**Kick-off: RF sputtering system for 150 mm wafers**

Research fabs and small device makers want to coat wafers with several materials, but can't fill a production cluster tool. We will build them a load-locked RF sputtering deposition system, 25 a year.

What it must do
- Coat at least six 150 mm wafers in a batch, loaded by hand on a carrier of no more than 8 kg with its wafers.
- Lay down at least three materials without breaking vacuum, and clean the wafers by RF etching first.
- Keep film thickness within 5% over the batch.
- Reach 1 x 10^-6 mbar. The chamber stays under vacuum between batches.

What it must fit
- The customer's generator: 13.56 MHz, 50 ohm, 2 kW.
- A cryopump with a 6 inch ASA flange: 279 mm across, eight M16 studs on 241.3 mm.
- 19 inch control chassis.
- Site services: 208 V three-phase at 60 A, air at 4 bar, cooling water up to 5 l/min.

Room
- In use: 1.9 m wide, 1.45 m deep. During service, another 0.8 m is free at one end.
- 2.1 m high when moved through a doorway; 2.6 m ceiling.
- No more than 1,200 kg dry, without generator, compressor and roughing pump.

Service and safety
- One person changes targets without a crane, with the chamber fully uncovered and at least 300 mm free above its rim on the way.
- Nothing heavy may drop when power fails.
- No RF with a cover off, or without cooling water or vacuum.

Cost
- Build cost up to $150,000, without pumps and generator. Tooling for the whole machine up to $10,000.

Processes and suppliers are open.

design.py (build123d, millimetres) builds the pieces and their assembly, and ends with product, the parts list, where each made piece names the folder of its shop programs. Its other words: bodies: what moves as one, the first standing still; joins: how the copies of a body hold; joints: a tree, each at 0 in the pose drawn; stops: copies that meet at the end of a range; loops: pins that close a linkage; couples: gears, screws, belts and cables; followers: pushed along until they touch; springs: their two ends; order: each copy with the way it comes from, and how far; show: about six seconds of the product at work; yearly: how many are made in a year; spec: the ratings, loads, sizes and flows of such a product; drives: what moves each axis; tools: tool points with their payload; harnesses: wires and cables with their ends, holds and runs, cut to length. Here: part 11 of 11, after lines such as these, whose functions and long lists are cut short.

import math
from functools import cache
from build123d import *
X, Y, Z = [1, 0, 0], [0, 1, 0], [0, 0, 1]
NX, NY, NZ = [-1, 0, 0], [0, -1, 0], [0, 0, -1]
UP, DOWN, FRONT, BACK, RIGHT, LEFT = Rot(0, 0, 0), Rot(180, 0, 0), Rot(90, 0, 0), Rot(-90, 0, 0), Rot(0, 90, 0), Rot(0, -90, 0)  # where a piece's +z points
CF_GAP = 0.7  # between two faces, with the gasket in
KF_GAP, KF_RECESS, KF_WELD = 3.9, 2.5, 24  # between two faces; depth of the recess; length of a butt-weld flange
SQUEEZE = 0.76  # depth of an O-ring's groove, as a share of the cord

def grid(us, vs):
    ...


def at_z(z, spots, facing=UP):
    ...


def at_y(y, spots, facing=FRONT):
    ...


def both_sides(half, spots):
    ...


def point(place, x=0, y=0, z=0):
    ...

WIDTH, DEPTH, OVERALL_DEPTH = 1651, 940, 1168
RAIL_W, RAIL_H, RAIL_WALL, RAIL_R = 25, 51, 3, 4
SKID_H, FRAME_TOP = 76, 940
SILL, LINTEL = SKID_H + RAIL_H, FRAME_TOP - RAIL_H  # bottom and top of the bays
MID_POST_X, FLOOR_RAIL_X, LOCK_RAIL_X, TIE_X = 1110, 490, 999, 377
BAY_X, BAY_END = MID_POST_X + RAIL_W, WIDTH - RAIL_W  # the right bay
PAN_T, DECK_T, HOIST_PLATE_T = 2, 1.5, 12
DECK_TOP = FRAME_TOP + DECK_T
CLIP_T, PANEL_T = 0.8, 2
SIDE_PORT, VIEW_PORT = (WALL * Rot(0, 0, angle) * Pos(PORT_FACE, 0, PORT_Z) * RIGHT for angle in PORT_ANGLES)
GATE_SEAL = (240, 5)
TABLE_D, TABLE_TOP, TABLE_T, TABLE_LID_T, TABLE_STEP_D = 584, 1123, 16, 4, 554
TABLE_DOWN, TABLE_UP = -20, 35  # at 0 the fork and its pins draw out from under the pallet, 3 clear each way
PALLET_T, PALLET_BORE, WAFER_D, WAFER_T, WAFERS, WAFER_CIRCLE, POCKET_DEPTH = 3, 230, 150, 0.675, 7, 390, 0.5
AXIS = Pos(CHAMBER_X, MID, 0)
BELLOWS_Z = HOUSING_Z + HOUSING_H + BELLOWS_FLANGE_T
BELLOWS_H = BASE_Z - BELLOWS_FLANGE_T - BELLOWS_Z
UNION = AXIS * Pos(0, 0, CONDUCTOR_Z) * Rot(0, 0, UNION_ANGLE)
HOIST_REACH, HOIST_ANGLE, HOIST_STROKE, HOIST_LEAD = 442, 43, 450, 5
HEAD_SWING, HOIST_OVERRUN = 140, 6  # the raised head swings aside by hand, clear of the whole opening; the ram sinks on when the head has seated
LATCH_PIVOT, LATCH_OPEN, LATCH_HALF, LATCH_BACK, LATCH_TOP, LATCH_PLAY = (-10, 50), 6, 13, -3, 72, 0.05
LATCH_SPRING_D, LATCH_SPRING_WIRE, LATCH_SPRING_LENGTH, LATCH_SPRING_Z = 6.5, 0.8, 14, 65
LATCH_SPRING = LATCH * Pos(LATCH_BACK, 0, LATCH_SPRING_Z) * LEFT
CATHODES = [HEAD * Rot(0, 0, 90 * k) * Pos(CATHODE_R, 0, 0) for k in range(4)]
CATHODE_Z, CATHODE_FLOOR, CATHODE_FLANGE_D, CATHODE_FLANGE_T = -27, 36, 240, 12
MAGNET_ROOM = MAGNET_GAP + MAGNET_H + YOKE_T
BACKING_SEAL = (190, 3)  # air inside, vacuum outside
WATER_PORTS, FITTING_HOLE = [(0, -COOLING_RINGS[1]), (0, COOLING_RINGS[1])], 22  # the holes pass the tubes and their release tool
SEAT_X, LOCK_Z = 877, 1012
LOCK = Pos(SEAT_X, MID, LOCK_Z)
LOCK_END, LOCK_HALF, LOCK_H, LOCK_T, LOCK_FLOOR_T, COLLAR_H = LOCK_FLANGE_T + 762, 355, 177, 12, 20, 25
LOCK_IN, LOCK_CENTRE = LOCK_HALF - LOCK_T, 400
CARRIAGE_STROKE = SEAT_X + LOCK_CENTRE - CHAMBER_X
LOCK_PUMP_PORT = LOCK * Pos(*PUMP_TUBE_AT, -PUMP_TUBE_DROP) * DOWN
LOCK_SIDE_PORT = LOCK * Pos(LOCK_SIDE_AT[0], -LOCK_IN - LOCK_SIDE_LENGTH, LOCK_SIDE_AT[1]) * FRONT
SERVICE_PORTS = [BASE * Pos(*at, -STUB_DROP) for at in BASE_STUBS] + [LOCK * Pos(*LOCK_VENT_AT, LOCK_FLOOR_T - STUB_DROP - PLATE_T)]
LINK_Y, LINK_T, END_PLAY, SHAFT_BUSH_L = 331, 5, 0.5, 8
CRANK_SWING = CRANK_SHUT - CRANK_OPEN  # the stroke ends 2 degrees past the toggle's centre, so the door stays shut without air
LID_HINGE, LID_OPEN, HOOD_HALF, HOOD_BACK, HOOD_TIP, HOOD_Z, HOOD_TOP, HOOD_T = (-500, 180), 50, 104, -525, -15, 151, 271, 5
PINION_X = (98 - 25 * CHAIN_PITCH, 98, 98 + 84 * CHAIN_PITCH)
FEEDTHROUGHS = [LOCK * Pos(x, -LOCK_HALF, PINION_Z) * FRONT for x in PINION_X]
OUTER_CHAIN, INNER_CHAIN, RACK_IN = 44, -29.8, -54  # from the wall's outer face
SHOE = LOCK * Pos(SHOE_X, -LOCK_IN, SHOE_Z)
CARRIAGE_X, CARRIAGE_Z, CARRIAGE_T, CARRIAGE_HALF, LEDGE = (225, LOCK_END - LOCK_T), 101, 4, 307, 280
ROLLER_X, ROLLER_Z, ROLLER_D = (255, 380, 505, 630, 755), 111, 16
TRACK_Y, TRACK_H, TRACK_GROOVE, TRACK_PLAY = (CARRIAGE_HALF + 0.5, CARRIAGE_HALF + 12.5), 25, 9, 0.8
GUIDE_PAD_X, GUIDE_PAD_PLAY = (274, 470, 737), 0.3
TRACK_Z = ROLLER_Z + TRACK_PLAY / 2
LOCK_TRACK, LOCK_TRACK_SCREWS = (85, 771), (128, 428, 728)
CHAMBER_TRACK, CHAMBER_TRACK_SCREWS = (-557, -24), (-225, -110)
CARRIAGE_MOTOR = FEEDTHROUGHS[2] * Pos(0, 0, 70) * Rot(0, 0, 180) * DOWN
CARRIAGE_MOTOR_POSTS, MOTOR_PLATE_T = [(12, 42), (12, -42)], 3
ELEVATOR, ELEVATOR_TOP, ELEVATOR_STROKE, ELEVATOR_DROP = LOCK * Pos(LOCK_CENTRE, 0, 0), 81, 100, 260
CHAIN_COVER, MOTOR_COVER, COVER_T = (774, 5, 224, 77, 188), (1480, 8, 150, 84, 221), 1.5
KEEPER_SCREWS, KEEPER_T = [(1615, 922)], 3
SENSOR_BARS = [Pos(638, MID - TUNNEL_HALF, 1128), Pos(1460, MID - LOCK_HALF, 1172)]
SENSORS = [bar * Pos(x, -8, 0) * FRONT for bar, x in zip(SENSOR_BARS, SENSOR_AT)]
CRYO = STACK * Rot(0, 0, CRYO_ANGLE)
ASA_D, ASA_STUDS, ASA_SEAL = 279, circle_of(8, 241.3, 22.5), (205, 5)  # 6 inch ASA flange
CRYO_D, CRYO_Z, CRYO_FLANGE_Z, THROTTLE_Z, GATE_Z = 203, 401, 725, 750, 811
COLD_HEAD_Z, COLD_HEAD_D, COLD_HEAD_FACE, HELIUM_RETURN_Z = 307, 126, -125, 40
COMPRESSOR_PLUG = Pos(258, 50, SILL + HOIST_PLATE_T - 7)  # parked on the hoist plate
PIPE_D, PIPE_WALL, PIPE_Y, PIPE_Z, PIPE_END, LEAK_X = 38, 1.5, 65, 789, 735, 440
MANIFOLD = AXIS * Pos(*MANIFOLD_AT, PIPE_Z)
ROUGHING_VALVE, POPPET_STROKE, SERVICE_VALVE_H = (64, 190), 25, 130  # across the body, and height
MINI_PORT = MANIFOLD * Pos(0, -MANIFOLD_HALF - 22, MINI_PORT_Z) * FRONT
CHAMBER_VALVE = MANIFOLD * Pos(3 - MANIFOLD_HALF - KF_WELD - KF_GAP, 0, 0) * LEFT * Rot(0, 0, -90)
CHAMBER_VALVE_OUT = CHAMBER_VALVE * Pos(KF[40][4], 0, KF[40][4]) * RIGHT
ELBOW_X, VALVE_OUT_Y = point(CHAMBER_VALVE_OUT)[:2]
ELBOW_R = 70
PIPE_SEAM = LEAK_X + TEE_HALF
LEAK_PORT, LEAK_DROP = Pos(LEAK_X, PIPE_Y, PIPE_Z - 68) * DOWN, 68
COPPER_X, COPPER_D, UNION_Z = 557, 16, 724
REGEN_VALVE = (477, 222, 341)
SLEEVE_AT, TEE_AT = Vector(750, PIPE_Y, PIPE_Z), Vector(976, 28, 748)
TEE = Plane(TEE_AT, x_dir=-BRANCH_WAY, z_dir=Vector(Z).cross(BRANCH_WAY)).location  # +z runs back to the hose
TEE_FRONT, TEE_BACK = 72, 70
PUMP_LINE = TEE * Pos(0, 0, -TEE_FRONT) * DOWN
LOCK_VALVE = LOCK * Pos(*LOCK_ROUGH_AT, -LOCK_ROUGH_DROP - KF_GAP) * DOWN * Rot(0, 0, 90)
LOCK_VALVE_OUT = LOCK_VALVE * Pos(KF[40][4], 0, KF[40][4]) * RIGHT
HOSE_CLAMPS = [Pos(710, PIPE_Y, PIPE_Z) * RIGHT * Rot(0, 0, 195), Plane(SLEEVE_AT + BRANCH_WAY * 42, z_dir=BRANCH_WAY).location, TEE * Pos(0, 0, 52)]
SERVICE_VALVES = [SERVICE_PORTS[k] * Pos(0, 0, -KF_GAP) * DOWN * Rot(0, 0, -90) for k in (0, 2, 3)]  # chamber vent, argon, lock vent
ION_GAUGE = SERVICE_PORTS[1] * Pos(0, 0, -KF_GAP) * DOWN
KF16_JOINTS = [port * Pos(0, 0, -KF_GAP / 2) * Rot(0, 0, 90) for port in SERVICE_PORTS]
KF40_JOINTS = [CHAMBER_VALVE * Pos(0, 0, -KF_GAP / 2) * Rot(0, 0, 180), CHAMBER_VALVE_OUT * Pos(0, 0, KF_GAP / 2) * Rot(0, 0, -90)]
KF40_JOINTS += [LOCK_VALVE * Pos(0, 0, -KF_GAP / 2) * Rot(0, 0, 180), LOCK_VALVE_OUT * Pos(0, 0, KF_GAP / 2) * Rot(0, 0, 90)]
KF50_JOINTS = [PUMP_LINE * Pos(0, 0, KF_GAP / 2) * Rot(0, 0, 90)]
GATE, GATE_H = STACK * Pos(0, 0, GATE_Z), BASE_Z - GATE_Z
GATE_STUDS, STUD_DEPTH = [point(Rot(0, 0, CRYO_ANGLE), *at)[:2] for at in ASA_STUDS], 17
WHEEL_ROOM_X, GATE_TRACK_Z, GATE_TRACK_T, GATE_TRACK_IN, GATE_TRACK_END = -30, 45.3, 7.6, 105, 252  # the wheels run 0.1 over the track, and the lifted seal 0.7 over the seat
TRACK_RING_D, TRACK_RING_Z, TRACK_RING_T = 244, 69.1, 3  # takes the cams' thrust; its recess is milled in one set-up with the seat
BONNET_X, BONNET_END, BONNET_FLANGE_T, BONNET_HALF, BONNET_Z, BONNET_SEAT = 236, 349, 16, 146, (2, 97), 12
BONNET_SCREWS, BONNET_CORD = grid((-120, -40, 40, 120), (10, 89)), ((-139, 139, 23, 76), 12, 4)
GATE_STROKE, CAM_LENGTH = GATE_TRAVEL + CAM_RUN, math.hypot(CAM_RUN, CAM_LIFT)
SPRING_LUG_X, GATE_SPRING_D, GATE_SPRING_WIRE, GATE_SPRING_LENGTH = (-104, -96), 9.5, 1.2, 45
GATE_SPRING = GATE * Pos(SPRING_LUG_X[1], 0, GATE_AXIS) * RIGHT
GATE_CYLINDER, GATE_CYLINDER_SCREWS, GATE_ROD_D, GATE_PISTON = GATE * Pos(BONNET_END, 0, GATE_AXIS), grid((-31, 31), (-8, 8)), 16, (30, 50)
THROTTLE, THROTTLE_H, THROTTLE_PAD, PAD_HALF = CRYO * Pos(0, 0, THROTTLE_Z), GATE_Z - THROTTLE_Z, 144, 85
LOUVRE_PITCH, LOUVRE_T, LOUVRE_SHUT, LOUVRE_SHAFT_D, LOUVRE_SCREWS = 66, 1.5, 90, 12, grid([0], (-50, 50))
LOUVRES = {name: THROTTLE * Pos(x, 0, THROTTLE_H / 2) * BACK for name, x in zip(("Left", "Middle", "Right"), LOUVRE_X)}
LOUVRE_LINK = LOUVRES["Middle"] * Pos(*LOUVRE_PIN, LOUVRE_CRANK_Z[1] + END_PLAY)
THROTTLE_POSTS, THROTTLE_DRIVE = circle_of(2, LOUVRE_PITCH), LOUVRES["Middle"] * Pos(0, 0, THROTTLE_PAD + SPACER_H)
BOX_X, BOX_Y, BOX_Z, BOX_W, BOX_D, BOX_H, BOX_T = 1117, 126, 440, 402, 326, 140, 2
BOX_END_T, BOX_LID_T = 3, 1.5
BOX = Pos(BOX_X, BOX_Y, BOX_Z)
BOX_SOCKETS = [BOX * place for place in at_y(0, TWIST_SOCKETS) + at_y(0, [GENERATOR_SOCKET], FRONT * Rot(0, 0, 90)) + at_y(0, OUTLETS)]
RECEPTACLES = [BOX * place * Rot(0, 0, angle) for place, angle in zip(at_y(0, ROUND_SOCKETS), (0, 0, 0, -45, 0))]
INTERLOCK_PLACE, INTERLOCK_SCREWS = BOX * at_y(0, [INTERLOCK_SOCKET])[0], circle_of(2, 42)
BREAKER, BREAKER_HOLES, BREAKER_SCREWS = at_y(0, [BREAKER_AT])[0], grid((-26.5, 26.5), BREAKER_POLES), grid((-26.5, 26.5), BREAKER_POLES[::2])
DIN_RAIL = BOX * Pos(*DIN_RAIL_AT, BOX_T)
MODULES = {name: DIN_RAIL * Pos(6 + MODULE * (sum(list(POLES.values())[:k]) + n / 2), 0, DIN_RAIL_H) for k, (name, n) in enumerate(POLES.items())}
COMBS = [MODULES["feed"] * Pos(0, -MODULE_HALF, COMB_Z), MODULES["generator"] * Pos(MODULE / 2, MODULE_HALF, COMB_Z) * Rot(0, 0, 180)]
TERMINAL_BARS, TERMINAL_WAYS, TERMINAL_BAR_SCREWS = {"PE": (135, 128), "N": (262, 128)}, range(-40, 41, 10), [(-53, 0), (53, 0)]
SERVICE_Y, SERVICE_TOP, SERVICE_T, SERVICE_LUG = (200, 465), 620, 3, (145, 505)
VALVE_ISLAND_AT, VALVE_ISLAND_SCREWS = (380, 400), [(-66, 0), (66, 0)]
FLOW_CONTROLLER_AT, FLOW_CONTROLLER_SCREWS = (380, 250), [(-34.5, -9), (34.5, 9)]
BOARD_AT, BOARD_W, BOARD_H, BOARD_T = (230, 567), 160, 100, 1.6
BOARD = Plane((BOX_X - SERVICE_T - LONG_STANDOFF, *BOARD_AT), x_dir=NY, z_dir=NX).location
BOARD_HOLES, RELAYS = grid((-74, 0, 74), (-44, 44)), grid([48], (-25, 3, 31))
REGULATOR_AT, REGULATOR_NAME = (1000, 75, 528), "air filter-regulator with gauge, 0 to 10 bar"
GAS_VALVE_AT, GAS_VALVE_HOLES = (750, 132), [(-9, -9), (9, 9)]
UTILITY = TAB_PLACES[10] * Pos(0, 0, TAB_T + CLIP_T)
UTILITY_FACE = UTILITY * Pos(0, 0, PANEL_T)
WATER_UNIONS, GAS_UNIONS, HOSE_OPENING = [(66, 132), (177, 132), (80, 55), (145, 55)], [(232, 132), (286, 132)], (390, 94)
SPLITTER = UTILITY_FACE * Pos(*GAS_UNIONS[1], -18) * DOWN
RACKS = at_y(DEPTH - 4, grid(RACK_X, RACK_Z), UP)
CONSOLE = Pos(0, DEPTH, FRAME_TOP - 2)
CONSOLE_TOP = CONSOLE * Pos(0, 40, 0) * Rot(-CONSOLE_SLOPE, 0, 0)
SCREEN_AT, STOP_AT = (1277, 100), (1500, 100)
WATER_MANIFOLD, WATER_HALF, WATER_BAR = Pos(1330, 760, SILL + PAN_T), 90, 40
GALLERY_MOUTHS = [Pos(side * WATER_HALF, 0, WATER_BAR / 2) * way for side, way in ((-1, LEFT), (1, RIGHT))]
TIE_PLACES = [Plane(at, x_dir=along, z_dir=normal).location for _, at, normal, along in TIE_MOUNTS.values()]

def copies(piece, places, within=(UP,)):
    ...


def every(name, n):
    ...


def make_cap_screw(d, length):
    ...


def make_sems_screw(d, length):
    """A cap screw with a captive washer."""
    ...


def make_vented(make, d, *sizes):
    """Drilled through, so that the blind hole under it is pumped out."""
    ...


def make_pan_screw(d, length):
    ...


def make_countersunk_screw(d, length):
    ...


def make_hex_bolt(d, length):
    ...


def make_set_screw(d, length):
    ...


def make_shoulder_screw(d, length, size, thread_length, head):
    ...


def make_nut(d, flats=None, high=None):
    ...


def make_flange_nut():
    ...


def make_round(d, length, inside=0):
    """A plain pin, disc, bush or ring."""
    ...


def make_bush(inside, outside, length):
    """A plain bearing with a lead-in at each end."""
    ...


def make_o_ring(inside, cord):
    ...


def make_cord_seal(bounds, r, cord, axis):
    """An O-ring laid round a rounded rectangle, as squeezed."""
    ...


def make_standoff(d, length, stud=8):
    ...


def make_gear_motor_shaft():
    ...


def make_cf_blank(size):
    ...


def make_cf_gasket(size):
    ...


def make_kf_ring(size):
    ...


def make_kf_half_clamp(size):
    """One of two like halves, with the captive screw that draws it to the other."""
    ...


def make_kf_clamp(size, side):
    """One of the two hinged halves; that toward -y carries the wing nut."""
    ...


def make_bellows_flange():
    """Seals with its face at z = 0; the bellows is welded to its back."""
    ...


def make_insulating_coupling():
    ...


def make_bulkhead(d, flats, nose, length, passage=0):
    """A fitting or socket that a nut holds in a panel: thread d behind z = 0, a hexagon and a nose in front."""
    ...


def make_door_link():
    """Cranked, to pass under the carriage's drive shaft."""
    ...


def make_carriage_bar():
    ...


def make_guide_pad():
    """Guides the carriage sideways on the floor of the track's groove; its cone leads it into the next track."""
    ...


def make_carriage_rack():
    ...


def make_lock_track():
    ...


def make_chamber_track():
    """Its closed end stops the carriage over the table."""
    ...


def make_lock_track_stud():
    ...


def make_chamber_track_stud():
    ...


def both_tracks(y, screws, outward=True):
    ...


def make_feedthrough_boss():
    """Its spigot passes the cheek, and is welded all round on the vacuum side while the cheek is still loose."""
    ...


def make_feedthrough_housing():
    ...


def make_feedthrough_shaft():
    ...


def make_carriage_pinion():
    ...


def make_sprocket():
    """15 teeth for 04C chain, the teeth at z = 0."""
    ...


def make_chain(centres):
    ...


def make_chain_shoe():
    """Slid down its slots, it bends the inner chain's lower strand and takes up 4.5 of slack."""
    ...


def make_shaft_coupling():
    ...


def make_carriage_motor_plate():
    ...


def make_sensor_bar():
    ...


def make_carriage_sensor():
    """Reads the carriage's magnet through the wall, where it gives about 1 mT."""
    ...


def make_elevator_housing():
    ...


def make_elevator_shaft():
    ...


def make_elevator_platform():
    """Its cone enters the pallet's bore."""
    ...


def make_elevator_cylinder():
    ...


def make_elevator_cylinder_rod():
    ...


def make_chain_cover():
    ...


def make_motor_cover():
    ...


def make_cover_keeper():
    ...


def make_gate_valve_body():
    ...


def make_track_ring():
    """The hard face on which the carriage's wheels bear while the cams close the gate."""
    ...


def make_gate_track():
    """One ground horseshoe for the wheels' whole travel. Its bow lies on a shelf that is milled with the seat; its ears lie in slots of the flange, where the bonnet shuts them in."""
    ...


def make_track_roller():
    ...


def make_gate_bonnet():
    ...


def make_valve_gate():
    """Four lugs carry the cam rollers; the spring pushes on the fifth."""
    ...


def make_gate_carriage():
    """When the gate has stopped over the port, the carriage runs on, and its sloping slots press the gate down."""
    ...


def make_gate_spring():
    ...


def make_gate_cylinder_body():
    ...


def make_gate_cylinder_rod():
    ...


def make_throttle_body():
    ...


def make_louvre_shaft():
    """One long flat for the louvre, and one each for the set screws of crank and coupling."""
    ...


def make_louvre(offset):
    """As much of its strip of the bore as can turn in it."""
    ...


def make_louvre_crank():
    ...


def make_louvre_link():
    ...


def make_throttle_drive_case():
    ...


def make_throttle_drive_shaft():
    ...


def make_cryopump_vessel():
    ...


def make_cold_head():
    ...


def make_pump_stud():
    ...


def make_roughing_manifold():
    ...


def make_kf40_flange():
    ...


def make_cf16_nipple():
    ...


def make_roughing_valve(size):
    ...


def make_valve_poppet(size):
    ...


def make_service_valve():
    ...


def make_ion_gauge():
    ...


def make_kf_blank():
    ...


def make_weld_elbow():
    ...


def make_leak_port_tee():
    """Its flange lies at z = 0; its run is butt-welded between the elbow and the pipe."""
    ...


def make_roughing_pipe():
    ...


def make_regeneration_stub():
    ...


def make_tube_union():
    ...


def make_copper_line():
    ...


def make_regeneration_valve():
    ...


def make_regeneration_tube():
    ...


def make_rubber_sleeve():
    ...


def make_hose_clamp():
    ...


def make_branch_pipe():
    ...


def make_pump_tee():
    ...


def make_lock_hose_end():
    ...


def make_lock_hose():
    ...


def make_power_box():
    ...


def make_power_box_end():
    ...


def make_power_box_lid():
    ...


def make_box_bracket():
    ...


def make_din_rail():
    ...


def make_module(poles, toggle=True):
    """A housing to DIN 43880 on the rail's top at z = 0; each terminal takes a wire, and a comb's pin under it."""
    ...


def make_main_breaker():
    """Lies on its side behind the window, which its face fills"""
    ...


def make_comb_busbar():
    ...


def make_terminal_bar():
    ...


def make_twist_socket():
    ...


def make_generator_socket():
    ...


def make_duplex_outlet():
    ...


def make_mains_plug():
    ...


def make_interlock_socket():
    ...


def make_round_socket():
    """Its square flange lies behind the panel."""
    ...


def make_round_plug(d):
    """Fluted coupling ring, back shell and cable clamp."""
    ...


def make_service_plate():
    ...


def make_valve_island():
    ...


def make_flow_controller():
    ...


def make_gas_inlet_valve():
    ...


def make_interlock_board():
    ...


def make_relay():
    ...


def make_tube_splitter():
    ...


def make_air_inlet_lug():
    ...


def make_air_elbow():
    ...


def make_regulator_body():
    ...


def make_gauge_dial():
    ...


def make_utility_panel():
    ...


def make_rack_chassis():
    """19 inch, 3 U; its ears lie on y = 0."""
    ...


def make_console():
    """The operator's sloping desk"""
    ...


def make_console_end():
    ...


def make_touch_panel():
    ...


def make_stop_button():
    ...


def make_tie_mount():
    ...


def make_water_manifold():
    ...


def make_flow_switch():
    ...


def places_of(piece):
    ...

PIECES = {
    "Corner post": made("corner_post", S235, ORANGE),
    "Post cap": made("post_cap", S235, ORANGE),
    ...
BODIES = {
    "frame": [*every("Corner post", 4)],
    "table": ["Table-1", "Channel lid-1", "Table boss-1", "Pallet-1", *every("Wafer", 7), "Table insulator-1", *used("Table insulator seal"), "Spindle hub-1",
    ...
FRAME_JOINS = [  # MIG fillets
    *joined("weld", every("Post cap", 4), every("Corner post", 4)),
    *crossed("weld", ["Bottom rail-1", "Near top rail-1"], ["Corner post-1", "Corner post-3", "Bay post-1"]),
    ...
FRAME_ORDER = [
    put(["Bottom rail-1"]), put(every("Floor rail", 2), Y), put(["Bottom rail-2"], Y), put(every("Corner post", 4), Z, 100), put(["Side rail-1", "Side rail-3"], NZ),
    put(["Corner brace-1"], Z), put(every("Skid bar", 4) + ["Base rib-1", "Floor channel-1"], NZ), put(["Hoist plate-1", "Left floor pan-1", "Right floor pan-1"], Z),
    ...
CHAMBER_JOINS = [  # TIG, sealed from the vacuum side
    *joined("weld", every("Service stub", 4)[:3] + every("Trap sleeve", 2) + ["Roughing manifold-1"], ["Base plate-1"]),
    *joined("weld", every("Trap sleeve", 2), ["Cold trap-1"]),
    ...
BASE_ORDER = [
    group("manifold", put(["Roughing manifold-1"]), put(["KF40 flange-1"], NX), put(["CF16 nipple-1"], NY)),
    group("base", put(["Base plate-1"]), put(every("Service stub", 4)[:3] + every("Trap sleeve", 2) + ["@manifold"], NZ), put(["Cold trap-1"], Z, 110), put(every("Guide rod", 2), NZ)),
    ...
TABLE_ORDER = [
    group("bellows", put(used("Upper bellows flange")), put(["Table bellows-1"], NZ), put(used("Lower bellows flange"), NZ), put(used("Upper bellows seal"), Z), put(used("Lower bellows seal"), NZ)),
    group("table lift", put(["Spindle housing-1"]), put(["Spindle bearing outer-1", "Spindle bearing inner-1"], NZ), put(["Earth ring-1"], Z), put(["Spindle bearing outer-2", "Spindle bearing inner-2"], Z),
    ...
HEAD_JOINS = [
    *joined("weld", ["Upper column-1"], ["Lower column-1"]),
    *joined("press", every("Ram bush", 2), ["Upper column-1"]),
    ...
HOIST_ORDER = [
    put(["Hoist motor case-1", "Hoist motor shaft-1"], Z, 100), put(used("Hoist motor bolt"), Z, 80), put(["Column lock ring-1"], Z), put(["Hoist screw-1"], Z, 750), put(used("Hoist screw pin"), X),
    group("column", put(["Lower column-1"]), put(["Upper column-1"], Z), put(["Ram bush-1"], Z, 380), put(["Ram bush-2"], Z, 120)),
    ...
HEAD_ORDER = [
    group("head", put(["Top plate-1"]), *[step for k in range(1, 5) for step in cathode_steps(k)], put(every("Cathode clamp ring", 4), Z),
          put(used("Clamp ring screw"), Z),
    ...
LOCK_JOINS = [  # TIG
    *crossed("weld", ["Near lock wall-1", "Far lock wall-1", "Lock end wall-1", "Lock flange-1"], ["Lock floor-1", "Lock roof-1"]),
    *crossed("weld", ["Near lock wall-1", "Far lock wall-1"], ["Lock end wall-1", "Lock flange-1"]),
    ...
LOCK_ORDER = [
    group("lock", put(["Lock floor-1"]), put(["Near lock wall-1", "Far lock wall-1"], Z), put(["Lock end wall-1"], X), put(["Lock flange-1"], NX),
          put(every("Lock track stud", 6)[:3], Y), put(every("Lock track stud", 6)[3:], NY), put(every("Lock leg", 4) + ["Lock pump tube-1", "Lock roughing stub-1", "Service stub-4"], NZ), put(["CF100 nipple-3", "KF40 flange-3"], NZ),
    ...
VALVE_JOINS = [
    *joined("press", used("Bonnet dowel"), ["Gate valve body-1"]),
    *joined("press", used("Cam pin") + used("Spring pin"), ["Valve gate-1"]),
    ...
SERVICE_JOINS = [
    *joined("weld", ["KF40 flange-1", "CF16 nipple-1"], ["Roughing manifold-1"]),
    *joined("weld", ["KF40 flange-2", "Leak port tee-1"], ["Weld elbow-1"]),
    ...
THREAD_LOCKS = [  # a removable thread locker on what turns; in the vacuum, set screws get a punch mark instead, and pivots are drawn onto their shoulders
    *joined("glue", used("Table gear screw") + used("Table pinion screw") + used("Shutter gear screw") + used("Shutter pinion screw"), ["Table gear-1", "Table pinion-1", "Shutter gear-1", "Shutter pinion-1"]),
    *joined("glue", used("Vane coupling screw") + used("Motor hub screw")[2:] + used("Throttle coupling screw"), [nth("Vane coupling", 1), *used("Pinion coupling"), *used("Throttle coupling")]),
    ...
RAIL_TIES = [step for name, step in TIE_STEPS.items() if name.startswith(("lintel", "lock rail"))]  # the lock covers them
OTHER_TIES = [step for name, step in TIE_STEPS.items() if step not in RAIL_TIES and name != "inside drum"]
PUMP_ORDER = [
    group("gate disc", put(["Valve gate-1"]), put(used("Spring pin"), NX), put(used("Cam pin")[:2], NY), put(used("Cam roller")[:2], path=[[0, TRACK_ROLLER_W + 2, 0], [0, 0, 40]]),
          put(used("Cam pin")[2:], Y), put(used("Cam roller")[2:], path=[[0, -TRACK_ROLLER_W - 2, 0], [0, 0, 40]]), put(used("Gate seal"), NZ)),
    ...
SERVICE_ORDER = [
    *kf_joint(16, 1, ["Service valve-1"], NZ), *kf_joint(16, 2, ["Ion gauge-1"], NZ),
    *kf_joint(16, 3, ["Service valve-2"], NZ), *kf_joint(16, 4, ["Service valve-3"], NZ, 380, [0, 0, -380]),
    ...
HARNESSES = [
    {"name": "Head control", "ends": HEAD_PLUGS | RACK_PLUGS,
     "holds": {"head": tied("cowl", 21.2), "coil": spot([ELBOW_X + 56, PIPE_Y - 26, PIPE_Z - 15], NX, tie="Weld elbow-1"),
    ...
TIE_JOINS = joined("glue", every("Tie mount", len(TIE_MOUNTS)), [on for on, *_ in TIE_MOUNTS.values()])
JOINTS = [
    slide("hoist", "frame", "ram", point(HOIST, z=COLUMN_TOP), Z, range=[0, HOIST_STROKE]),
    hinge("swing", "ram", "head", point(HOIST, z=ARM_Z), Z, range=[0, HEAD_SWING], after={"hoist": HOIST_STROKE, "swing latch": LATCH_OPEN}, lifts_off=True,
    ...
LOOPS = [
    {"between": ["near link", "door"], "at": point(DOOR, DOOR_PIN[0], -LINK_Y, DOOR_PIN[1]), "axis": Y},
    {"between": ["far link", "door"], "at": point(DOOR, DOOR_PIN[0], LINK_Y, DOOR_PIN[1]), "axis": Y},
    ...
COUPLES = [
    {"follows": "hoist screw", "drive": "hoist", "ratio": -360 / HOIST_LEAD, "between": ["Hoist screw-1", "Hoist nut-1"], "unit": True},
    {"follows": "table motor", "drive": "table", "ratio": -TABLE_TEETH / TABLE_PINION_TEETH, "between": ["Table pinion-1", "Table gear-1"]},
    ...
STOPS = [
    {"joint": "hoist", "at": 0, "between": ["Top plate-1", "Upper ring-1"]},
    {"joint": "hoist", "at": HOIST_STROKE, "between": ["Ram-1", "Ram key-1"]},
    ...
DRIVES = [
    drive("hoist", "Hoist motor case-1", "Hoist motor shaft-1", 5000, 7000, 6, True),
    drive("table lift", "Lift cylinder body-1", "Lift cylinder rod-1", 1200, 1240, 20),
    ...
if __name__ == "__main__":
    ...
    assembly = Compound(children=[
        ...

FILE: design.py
        *copies(make_carriage_bar(), [Pos(0, side * (CARRIAGE_HALF - 6), ROLLER_Z) for side in (-1, 1)], [LOCK]),  # Carriage bar
        *copies(make_guide_pad(), both_sides(CARRIAGE_HALF, grid(GUIDE_PAD_X, [ROLLER_Z])), [LOCK]),  # Guide pad
        *copies(make_bush(5, ROLLER_D, 5), places_of("Carriage roller")),  # Carriage roller
        LOCK * Pos(0, 6 - CARRIAGE_HALF, CARRIAGE_Z) * make_carriage_rack(),  # Carriage rack-1
        *copies(make_lock_track(), [Rot(0, 0, angle) * Pos(0, TRACK_Y[0], TRACK_Z) for angle in (180, 0)], [LOCK * Pos(sum(LOCK_TRACK) / 2, 0, 0)]),  # Lock track
        *copies(make_chamber_track(), [Pos(0, -TRACK_Y[0], TRACK_Z) * DOWN, Pos(0, TRACK_Y[0], TRACK_Z)], [LOCK]),  # Chamber track
        *copies(make_lock_track_stud(), both_tracks(TRACK_Y[1], LOCK_TRACK_SCREWS), [LOCK]),  # Lock track stud
        *copies(make_chamber_track_stud(), both_tracks(TRACK_Y[1], CHAMBER_TRACK_SCREWS), [LOCK]),  # Chamber track stud
        FEEDTHROUGHS[0] * make_feedthrough_boss(),  # Feedthrough boss-1
        *copies(make_feedthrough_housing(), FEEDTHROUGHS),  # Feedthrough housing
        FEEDTHROUGHS[0] * Pos((PINION_X[1] - PINION_X[0]) / 2, 0, OUTER_CHAIN) * make_chain(PINION_X[1] - PINION_X[0]),  # Outer chain-1
        FEEDTHROUGHS[1] * Pos((PINION_X[2] - PINION_X[1]) / 2, 0, INNER_CHAIN) * make_chain(PINION_X[2] - PINION_X[1]),  # Inner chain-1
        SHOE * make_chain_shoe(),  # Chain shoe-1
        *copies(make_shaft_coupling(), places_of("Shaft coupling")),  # Shaft coupling
        CARRIAGE_MOTOR * make_carriage_motor_plate(),  # Carriage motor plate-1
        *copies(make_standoff(5, 67, 6), at_z(0, CARRIAGE_MOTOR_POSTS), FEEDTHROUGHS[2:]),  # Carriage motor standoff
        *copies(make_sensor_bar(), SENSOR_BARS),  # Sensor bar
        *copies(make_carriage_sensor(), SENSORS),  # Carriage sensor
        ELEVATOR * make_elevator_housing(),  # Elevator housing-1
        ELEVATOR * make_elevator_shaft(),  # Elevator shaft-1
        ELEVATOR * Pos(0, 0, ELEVATOR_TOP) * make_elevator_platform(),  # Elevator platform-1
        ELEVATOR * Pos(0, 0, -ELEVATOR_DROP) * make_elevator_cylinder(),  # Elevator cylinder body-1
        ELEVATOR * Pos(0, 0, -ELEVATOR_DROP) * make_elevator_cylinder_rod(),  # Elevator cylinder rod-1
        Pos(*CHAIN_COVER[:2], FRAME_TOP) * make_chain_cover(),  # Chain cover-1
        Pos(*MOTOR_COVER[:2], FRAME_TOP) * make_motor_cover(),  # Motor cover-1
        at_y(0, KEEPER_SCREWS)[0] * make_cover_keeper(),  # Cover keeper-1
        GATE * make_gate_valve_body(),  # Gate valve body-1
        GATE * Pos(0, 0, TRACK_RING_Z) * make_track_ring(),  # Track ring-1
        GATE * Pos(0, 0, GATE_TRACK_Z) * make_gate_track(),  # Gate track-1
        GATE * make_gate_bonnet(),  # Gate bonnet-1
        GATE * Pos(BONNET_X + 2 * SQUEEZE, 0, 0) * make_cord_seal(*BONNET_CORD, "X"),  # Bonnet seal-1
        GATE * make_valve_gate(),  # Valve gate-1
        GATE * make_gate_carriage(),  # Gate carriage-1
        GATE_SPRING * make_gate_spring(),  # Gate spring-1
        GATE_CYLINDER * make_gate_cylinder_body(),  # Gate cylinder body-1
        GATE_CYLINDER * make_gate_cylinder_rod(),  # Gate cylinder rod-1
        THROTTLE * make_throttle_body(),  # Throttle body-1
        *copies(make_louvre_shaft(), LOUVRES.values()),  # Louvre shaft
        *copies(make_louvre(LOUVRE_PITCH), [LOUVRES["Left"] * Rot(0, 0, 180), LOUVRES["Right"]]),  # Side louvre
        LOUVRES["Middle"] * make_louvre(0),  # Middle louvre-1
        *copies(make_louvre_crank(), LOUVRES.values()),  # Louvre crank
        LOUVRE_LINK * make_louvre_link(),  # Louvre link-1
        THROTTLE_DRIVE * make_throttle_drive_case(),  # Throttle drive case-1
        THROTTLE_DRIVE * make_throttle_drive_shaft(),  # Throttle drive shaft-1
        CRYO * Pos(0, 0, CRYO_Z) * make_cryopump_vessel(),  # Cryopump vessel-1
        CRYO * Pos(0, 0, COLD_HEAD_Z) * make_cold_head(),  # Cold head-1
        *copies(make_pump_stud(), at_z(GATE_Z + STUD_DEPTH, ASA_STUDS), [CRYO]),  # Pump stud
        MANIFOLD * make_roughing_manifold(),  # Roughing manifold-1
        *copies(make_kf40_flange(), [Pos(0, 0, KF_GAP)], [CHAMBER_VALVE * DOWN, CHAMBER_VALVE_OUT, LOCK_VALVE * DOWN]),  # KF40 flange
        MINI_PORT * DOWN * make_cf16_nipple(),  # CF16 nipple-1
        MINI_PORT * Pos(0, 0, CF_GAP / 2 - 1) * make_cf_gasket(16),  # CF16 gasket-1
        MINI_PORT * Pos(0, 0, CF_GAP) * make_cf_blank(16),  # CF16 blank-1
        *copies(make_roughing_valve(40), [CHAMBER_VALVE, LOCK_VALVE]),  # Roughing valve
        *copies(make_valve_poppet(40), [CHAMBER_VALVE, LOCK_VALVE]),  # Valve poppet
        *copies(make_service_valve(), SERVICE_VALVES),  # Service valve
        ION_GAUGE * make_ion_gauge(),  # Ion gauge-1
        *copies(make_kf_ring(16), KF16_JOINTS),  # KF16 ring
        *copies(make_kf_half_clamp(16), [UP, Rot(0, 0, 180)], KF16_JOINTS),  # KF16 clamp
        *copies(make_kf_ring(40), KF40_JOINTS),  # KF40 ring
        *copies(make_kf_half_clamp(40), [UP, Rot(0, 0, 180)], KF40_JOINTS),  # KF40 clamp
        *copies(make_kf_ring(50), KF50_JOINTS),  # KF50 ring
        *copies(make_kf_clamp(50, 1), KF50_JOINTS),  # KF50 clamp
        *copies(make_kf_clamp(50, -1), KF50_JOINTS),  # KF50 clamp jaw
        PUMP_LINE * Pos(0, 0, KF_GAP) * make_kf_blank(),  # KF50 blank-1
        Pos(ELBOW_X + ELBOW_R, PIPE_Y + ELBOW_R, PIPE_Z) * make_weld_elbow(),  # Weld elbow-1
        LEAK_PORT * DOWN * make_leak_port_tee(),  # Leak port tee-1
        Pos(PIPE_SEAM, PIPE_Y, PIPE_Z) * make_roughing_pipe(),  # Roughing pipe-1
        Pos(COPPER_X, PIPE_Y, UNION_Z + 4) * make_regeneration_stub(),  # Regeneration stub-1
        Pos(COPPER_X, PIPE_Y, UNION_Z) * make_tube_union(),  # Tube union-1
        Pos(COPPER_X, PIPE_Y, UNION_Z) * make_copper_line(),  # Copper line-1
        Pos(*REGEN_VALVE) * make_regeneration_valve(),  # Regeneration valve-1
        Pos(*REGEN_VALVE) * Pos(-22, 0, 0) * LEFT * make_round(46, 68),  # Regeneration valve actuator-1
        Pos(*REGEN_VALVE) * make_regeneration_tube(),  # Regeneration tube-1
        Pos(SLEEVE_AT) * make_rubber_sleeve(),  # Rubber sleeve-1
        *copies(make_hose_clamp(), HOSE_CLAMPS),  # Hose clamp
        TEE * make_branch_pipe(),  # Branch pipe-1
        TEE * Pos(0, 0, -TEE_FRONT) * make_pump_tee(),  # Pump tee-1
        Pos(TEE_AT) * make_lock_hose(),  # Lock hose-1
        LOCK_VALVE_OUT * Pos(0, 0, KF_GAP) * make_lock_hose_end(),  # Lock hose end-1
        BOX * make_power_box(),  # Power box-1
        *copies(make_power_box_end(), [UP, Pos(BOX_W - BOX_END_T, 0, 0)], [BOX]),  # Power box end
        BOX * Pos(0, 0, BOX_H) * make_power_box_lid(),  # Power box lid-1
        BOX * Pos(BOX_W, 0, 0) * make_box_bracket(),  # Box bracket-1
        *copies(make_twist_socket(), BOX_SOCKETS[:2]),  # Twist-lock socket
        BOX_SOCKETS[2] * make_generator_socket(),  # Generator socket-1
        *copies(make_duplex_outlet(), BOX_SOCKETS[3:]),  # Duplex outlet
        BOX_SOCKETS[4] * Pos(0, -19, 2) * make_mains_plug(),  # Mains plug-1
        *copies(make_round_socket(), RECEPTACLES),  # Round socket
        INTERLOCK_PLACE * make_interlock_socket(),  # Interlock socket-1
        *copies(make_round_plug(29), [*RECEPTACLES[:2], RECEPTACLES[4], COMPRESSOR_PLUG]),  # Round plug
        RECEPTACLES[2] * make_round_plug(35),  # Control plug-1
        RECEPTACLES[3] * make_round_plug(26),  # Interlock plug-1
        DIN_RAIL * make_din_rail(),  # DIN rail-1
        BOX * BREAKER * make_main_breaker(),  # Main breaker-1
        *copies(make_module(3, False), [MODULES["inlet"], MODULES["feed"]]),  # Mains terminal block
        *copies(make_module(2), [MODULES[name] for name in ("compressor", "generator", "pump")]),  # Feeder breaker
        *copies(make_module(1), [MODULES[name] for name in ("control", "chassis", "outlets")]),  # Branch breaker
        MODULES["contactor"] * make_module(3, toggle=False),  # Main contactor-1
        MODULES["supply"] * make_module(2, toggle=False),  # Control supply-1
        *copies(make_comb_busbar(), COMBS),  # Comb busbar
        *copies(make_terminal_bar(), at_z(BOX_T, TERMINAL_BARS.values()), [BOX]),  # Terminal bar
        Pos(BOX_X, 0, SILL + PAN_T) * make_service_plate(),  # Service plate-1
        Pos(BOX_X - SERVICE_T, *VALVE_ISLAND_AT) * make_valve_island(),  # Valve island-1
        Pos(BOX_X - SERVICE_T, *FLOW_CONTROLLER_AT) * make_flow_controller(),  # Flow controller-1
        Pos(*GAS_VALVE_AT, DECK_TOP) * make_gas_inlet_valve(),  # Gas inlet valve-1
        BOARD * make_interlock_board(),  # Interlock board-1
        *copies(make_relay(), at_z(BOARD_T, RELAYS), [BOARD]),  # Relay
        Pos(MID_POST_X + 4, *REGULATOR_AT[1:]) * make_air_inlet_lug(),  # Air inlet lug-1
        Pos(*REGULATOR_AT) * Pos(14, 0, 0) * RIGHT * make_round(10, 108, 6),  # Air nipple-1
        Pos(MID_POST_X + 21, *REGULATOR_AT[1:]) * make_air_elbow(),  # Air elbow-1
        Pos(*REGULATOR_AT) * make_regulator_body(),  # Regulator body-1
        Pos(*REGULATOR_AT) * Pos(0, -38, -6) * FRONT * make_gauge_dial(),  # Regulator dial-1
        UTILITY * make_utility_panel(),  # Utility panel-1
        *copies(make_bulkhead(16, 23, 19, 36, 7), at_z(0, WATER_UNIONS), [UTILITY_FACE]),  # Water union
        *copies(make_bulkhead(16, 23, 16, 26, 8), at_z(0, GAS_UNIONS), [UTILITY_FACE]),  # Gas union
        SPLITTER * make_tube_splitter(),  # Tube splitter-1
        RACKS[0] * make_rack_chassis(),  # Drive chassis-1
        RACKS[2] * make_rack_chassis(),  # Gauge chassis-1
        RACKS[1] * make_rack_chassis(),  # Tuning chassis-1
        RACKS[3] * make_rack_chassis(),  # Sequencer chassis-1
        CONSOLE * make_console(),  # Console-1
        *copies(make_console_end(), [Pos(RAIL_W - PANEL_T, 0, 0), Pos(BAY_END, 0, 0)], [CONSOLE]),  # Console end
        CONSOLE_TOP * Pos(*SCREEN_AT) * make_touch_panel(),  # Touch panel-1
        CONSOLE_TOP * Pos(*STOP_AT) * make_stop_button(),  # Emergency stop-1
        *copies(make_tie_mount(), TIE_PLACES),  # Tie mount
        WATER_MANIFOLD * make_water_manifold(),  # Water manifold-1
        WATER_MANIFOLD * GALLERY_MOUTHS[1] * make_flow_switch(),  # Flow switch-1
        *copies(make_bellows_flange(), places_of("Bellows flange")),  # Bellows flange
        *copies(make_cap_screw(4, 16), places_of("Cap screw M4x16")),  # Cap screw M4x16
        *copies(make_cap_screw(10, 40), places_of("Cap screw M10x40")),  # Cap screw M10x40
        *copies(make_round(6, 50), places_of("Capacitor shaft")),  # Capacitor shaft
        *copies(make_carriage_pinion(), places_of("Carriage pinion")),  # Carriage pinion
        *copies(make_door_link(), places_of("Door link")),  # Door link
        *copies(make_bush(8, 10, LINK_T), places_of("Pivot bush")),  # Pivot bush
        *copies(make_round(5, 26), places_of("Dowel pin 5x26")),  # Dowel pin 5x26
        *copies(make_feedthrough_shaft(), places_of("Feedthrough shaft")),  # Feedthrough shaft
        *copies(make_gear_motor_shaft(), places_of("Gear motor shaft")),  # Gear motor shaft
        *copies(make_hex_bolt(6, 25), places_of("Hex bolt M6x25")),  # Hex bolt M6x25
        *copies(make_hex_bolt(8, 50), places_of("Hex bolt M8x50")),  # Hex bolt M8x50
        *copies(make_hex_bolt(10, 20), places_of("Hex bolt M10x20 with thread lock")),  # Hex bolt M10x20 with thread lock
        *copies(make_insulating_coupling(), places_of("Insulating coupling")),  # Insulating coupling
        *copies(make_shoulder_screw(8, 6, 6, 6, 3), places_of("Link screw")),  # Link screw
        *copies(make_flange_nut(), places_of("Flange lock nut M6")),  # Flange lock nut M6
        *copies(make_nut(8), places_of("Nut M8")),  # Nut M8
        *copies(make_nut(16), places_of("Nut M16")),  # Nut M16
        *copies(make_o_ring(11.5, 2.5), places_of("O-ring 11.5x2.5")),  # O-ring 11.5x2.5
        *copies(make_o_ring(15.5, 2.5), places_of("O-ring 15.5x2.5")),  # O-ring 15.5x2.5
        *copies(make_o_ring(28.5, 3), places_of("O-ring 28.5x3")),  # O-ring 28.5x3
        *copies(make_o_ring(60, 3), places_of("O-ring 60x3")),  # O-ring 60x3
        *copies(make_o_ring(80, 4), places_of("O-ring 80x4")),  # O-ring 80x4
        *copies(make_o_ring(*BACKING_SEAL), places_of("O-ring 190x3")),  # O-ring 190x3
        *copies(make_o_ring(*ASA_SEAL), places_of("O-ring 205x5")),  # O-ring 205x5
        *copies(make_o_ring(220, 4), places_of("O-ring 220x4")),  # O-ring 220x4
        *copies(make_o_ring(*GATE_SEAL), places_of("O-ring 240x5")),  # O-ring 240x5
        *copies(make_pan_screw(3, 8), places_of("Pan screw M3x8")),  # Pan screw M3x8
        *copies(make_pan_screw(4, 8), places_of("Pan screw M4x8")),  # Pan screw M4x8
        *copies(make_pan_screw(5, 12), places_of("Pan screw M5x12")),  # Pan screw M5x12
        *copies(make_pan_screw(6, 12), places_of("Pan screw M6x12")),  # Pan screw M6x12
        *copies(make_nut(22, 27, 5), places_of("Panel nut")),  # Panel nut
        *copies(make_set_screw(4, 6), places_of("Set screw M4x6")),  # Set screw M4x6
        *copies(make_set_screw(5, 8), places_of("Set screw M5x8")),  # Set screw M5x8
        *copies(make_set_screw(8, 45), places_of("Set screw M8x45")),  # Set screw M8x45
        *copies(make_sprocket(), places_of("Sprocket")),  # Sprocket
        *copies(make_track_roller(), places_of("Track roller")),  # Track roller
        *copies(make_vented(make_cap_screw, 5, 18), places_of("Vented cap screw M5x18")),  # Vented cap screw M5x18
        *copies(make_vented(make_cap_screw, 8, 35), places_of("Vented cap screw M8x35")),  # Vented cap screw M8x35
        *copies(make_vented(make_countersunk_screw, 4, 10), places_of("Vented countersunk screw M4x10")),  # Vented countersunk screw M4x10
        *copies(make_vented(make_pan_screw, 4, 8), places_of("Vented pan screw M4x8")),  # Vented pan screw M4x8
        *copies(make_sems_screw(6, 25), places_of("Sems screw M6x25")),  # Sems screw M6x25
        *copies(make_sems_screw(6, 45), places_of("Sems screw M6x45")),  # Sems screw M6x45
        *copies(make_nut(12, 18, 6), places_of("Thin nut M12x1")),  # Thin nut M12x1
        *copies(make_nut(16, 24, 8), places_of("Thin nut M16x1.5")),  # Thin nut M16x1.5
    ])

product = {
    "name": "RF sputtering deposition system",
    "yearly": 25,
    "pieces": PIECES,
    "bodies": BODIES,
    "joins": FRAME_JOINS + CHAMBER_JOINS + HEAD_JOINS + LOCK_JOINS + VALVE_JOINS + SERVICE_JOINS + THREAD_LOCKS + TIE_JOINS,
    "joints": JOINTS,
    "loops": LOOPS,

    "couples": COUPLES,
    "stops": STOPS,
    "drives": DRIVES,
    "harnesses": HARNESSES,
    "followers": [{"joint": "gate lift", "between": ["Valve gate-1", "Gate valve body-1"], "toward": 1}],
    "springs": [
        {"copy": "Table bellows-1", "from": ["frame", point(AXIS, z=BELLOWS_Z + BELLOWS_H)], "to": ["table lift", point(AXIS, z=BELLOWS_Z)]},  # a vacuum wall that stretches
        {"copy": "Gate spring-1", "from": ["gate", point(GATE_SPRING)], "to": ["gate carriage", point(GATE_SPRING, z=GATE_SPRING_LENGTH)]},
        {"copy": "Latch spring-1", "from": ["head", point(LATCH_SPRING)], "to": ["swing latch", point(LATCH_SPRING, z=LATCH_SPRING_LENGTH)]},
    ],
    "tools": [
        {"on": "Pallet-1", "at": point(AXIS, WAFER_CIRCLE / 2, 0, TABLE_TOP + PALLET_T), "payload_kg": 2},
        {"on": "Carriage fork-1", "at": point(LOCK, LOCK_CENTRE + LEDGE + 6, 0, CARRIAGE_Z + CARRIAGE_T), "payload_kg": 9},
        {"on": "Elevator platform-1", "at": point(ELEVATOR, z=ELEVATOR_TOP), "payload_kg": 9},
    ],
    "order": FRAME_ORDER + RAIL_TIES + BASE_ORDER + PUMP_ORDER + TABLE_ORDER + LOCK_ORDER + HOIST_ORDER + HEAD_ORDER + SERVICE_ORDER + OTHER_TIES,
    "show": [
        {"move": {"carriage": CARRIAGE_STROKE}, "seconds": 1},
        {"move": {"carriage": 0}, "seconds": 1},
        {"move": {"door crank": round(CRANK_SWING, 2), "chamber roughing": POPPET_STROKE}, "seconds": 0.6},
        {"move": {"chamber roughing": 0, "gate": GATE_STROKE, "table lift": TABLE_UP, "lid": LID_OPEN, "elevator": ELEVATOR_STROKE}, "seconds": 1.2},
        {"move": {"throttle": LOUVRE_SHUT, "selector": 90, "disc shutter": 90, "vane shutter": -90, "tune": 360, "load": -360, "table": 180}, "seconds": 1},
        {"move": {"gate": 0, "table": 240}, "seconds": 0.4},
        {"move": {"hoist": HOIST_STROKE, "table": 420}, "seconds": 1.5},
        {"move": {"swing latch": LATCH_OPEN}, "seconds": 0.1},
        {"move": {"swing": HEAD_SWING, "table": 510}, "seconds": 0.8},
        {"move": {"swing": 0, "table": 600}, "seconds": 0.8},
        {"move": {"swing latch": 0}, "seconds": 0.1},
        {"move": {"hoist": 0, "table": 720, "lid": 0, "elevator": 0}, "seconds": 1.2},
        {"move": {"lock roughing": POPPET_STROKE}, "seconds": 0.2},
    ],
    "spec": {
        "size": [SEAT_X + LOCK_END, OVERALL_DEPTH, None],  # the lock stands 10 past the frame
        "grams": 1038000,
        "volts": 208,
        "watts": 3000,  # drives, chassis and outlets, without the generators and pumps that plug in
        "wafer": 150,
        "mbar": 7e-7,
        "rpm": 10,
        "vacuum": ["Chamber shell-1", "Base plate-1", "Top plate-1", "Lock floor-1", "Lock lid-1"],
        "meets": ["Ar plasma"],
        "loads": [  # the atmosphere on the two lids, and the cooling water
            {"on": "Top plate-1", "newtons": 40000, "way": NZ},
            {"on": "Lock lid-1", "newtons": 42000, "way": NZ},
            *[{"in": copy, "bar": 4} for copy in ("Water manifold-1", "Backing plate-1")],
        ],
        "flows": [
            {"of": "air", "in": point(CHAMBER_VALVE, z=10), "out": point(CHAMBER_VALVE_OUT, z=-10), "open": {"chamber roughing": POPPET_STROKE}, "shut": {"chamber roughing": 0}, "bore": 18},
            {"of": "air", "in": point(LOCK_VALVE, z=10), "out": point(LOCK_VALVE_OUT, z=-10), "open": {"lock roughing": POPPET_STROKE}, "shut": {"lock roughing": 0}, "bore": 18},
            {"of": "air", "in": point(GATE, z=GATE_H - 5), "out": point(GATE, 30, 0, 5), "open": {"gate": GATE_STROKE}, "shut": {"gate": 0}},
            {"of": "water", "bar": 4, "in": point(UNION, 0, 35, -77), "out": point(UNION, 0, 35, -62)},
            {"of": "water", "bar": 4, "in": point(CATHODES[0], *WATER_PORTS[0], CATHODE_Z + MAGNET_ROOM), "out": point(CATHODES[0], *WATER_PORTS[1], CATHODE_Z + MAGNET_ROOM), "bore": 6},
        ],
        "mates": [
            *[[copy, "CF100 flange", point(port), list(Plane(port).z_dir)] for copy, port in zip(every("CF100 nipple", 3), (SIDE_PORT, VIEW_PORT, LOCK_PUMP_PORT))],
            *[[copy, name, point(port), list(Plane(port).z_dir)] for copy, name, port in (
                ("CF40 nipple-1", "CF40 flange", LOCK_SIDE_PORT), ("Leak port tee-1", "CF40 flange", LEAK_PORT), ("CF16 nipple-1", "CF16 flange", MINI_PORT),
                ("Pump tee-1", "KF50 flange", PUMP_LINE), ("KF40 flange-1", "KF40 flange", CHAMBER_VALVE * Pos(0, 0, -KF_GAP)), ("Service stub-1", "KF16 flange", SERVICE_PORTS[0] * DOWN))],
            ["Pallet-1", "wafer pocket 150", point(AXIS, WAFER_CIRCLE / 2, 0, TABLE_TOP + PALLET_T - POCKET_DEPTH), Z],
        ],
    },
}
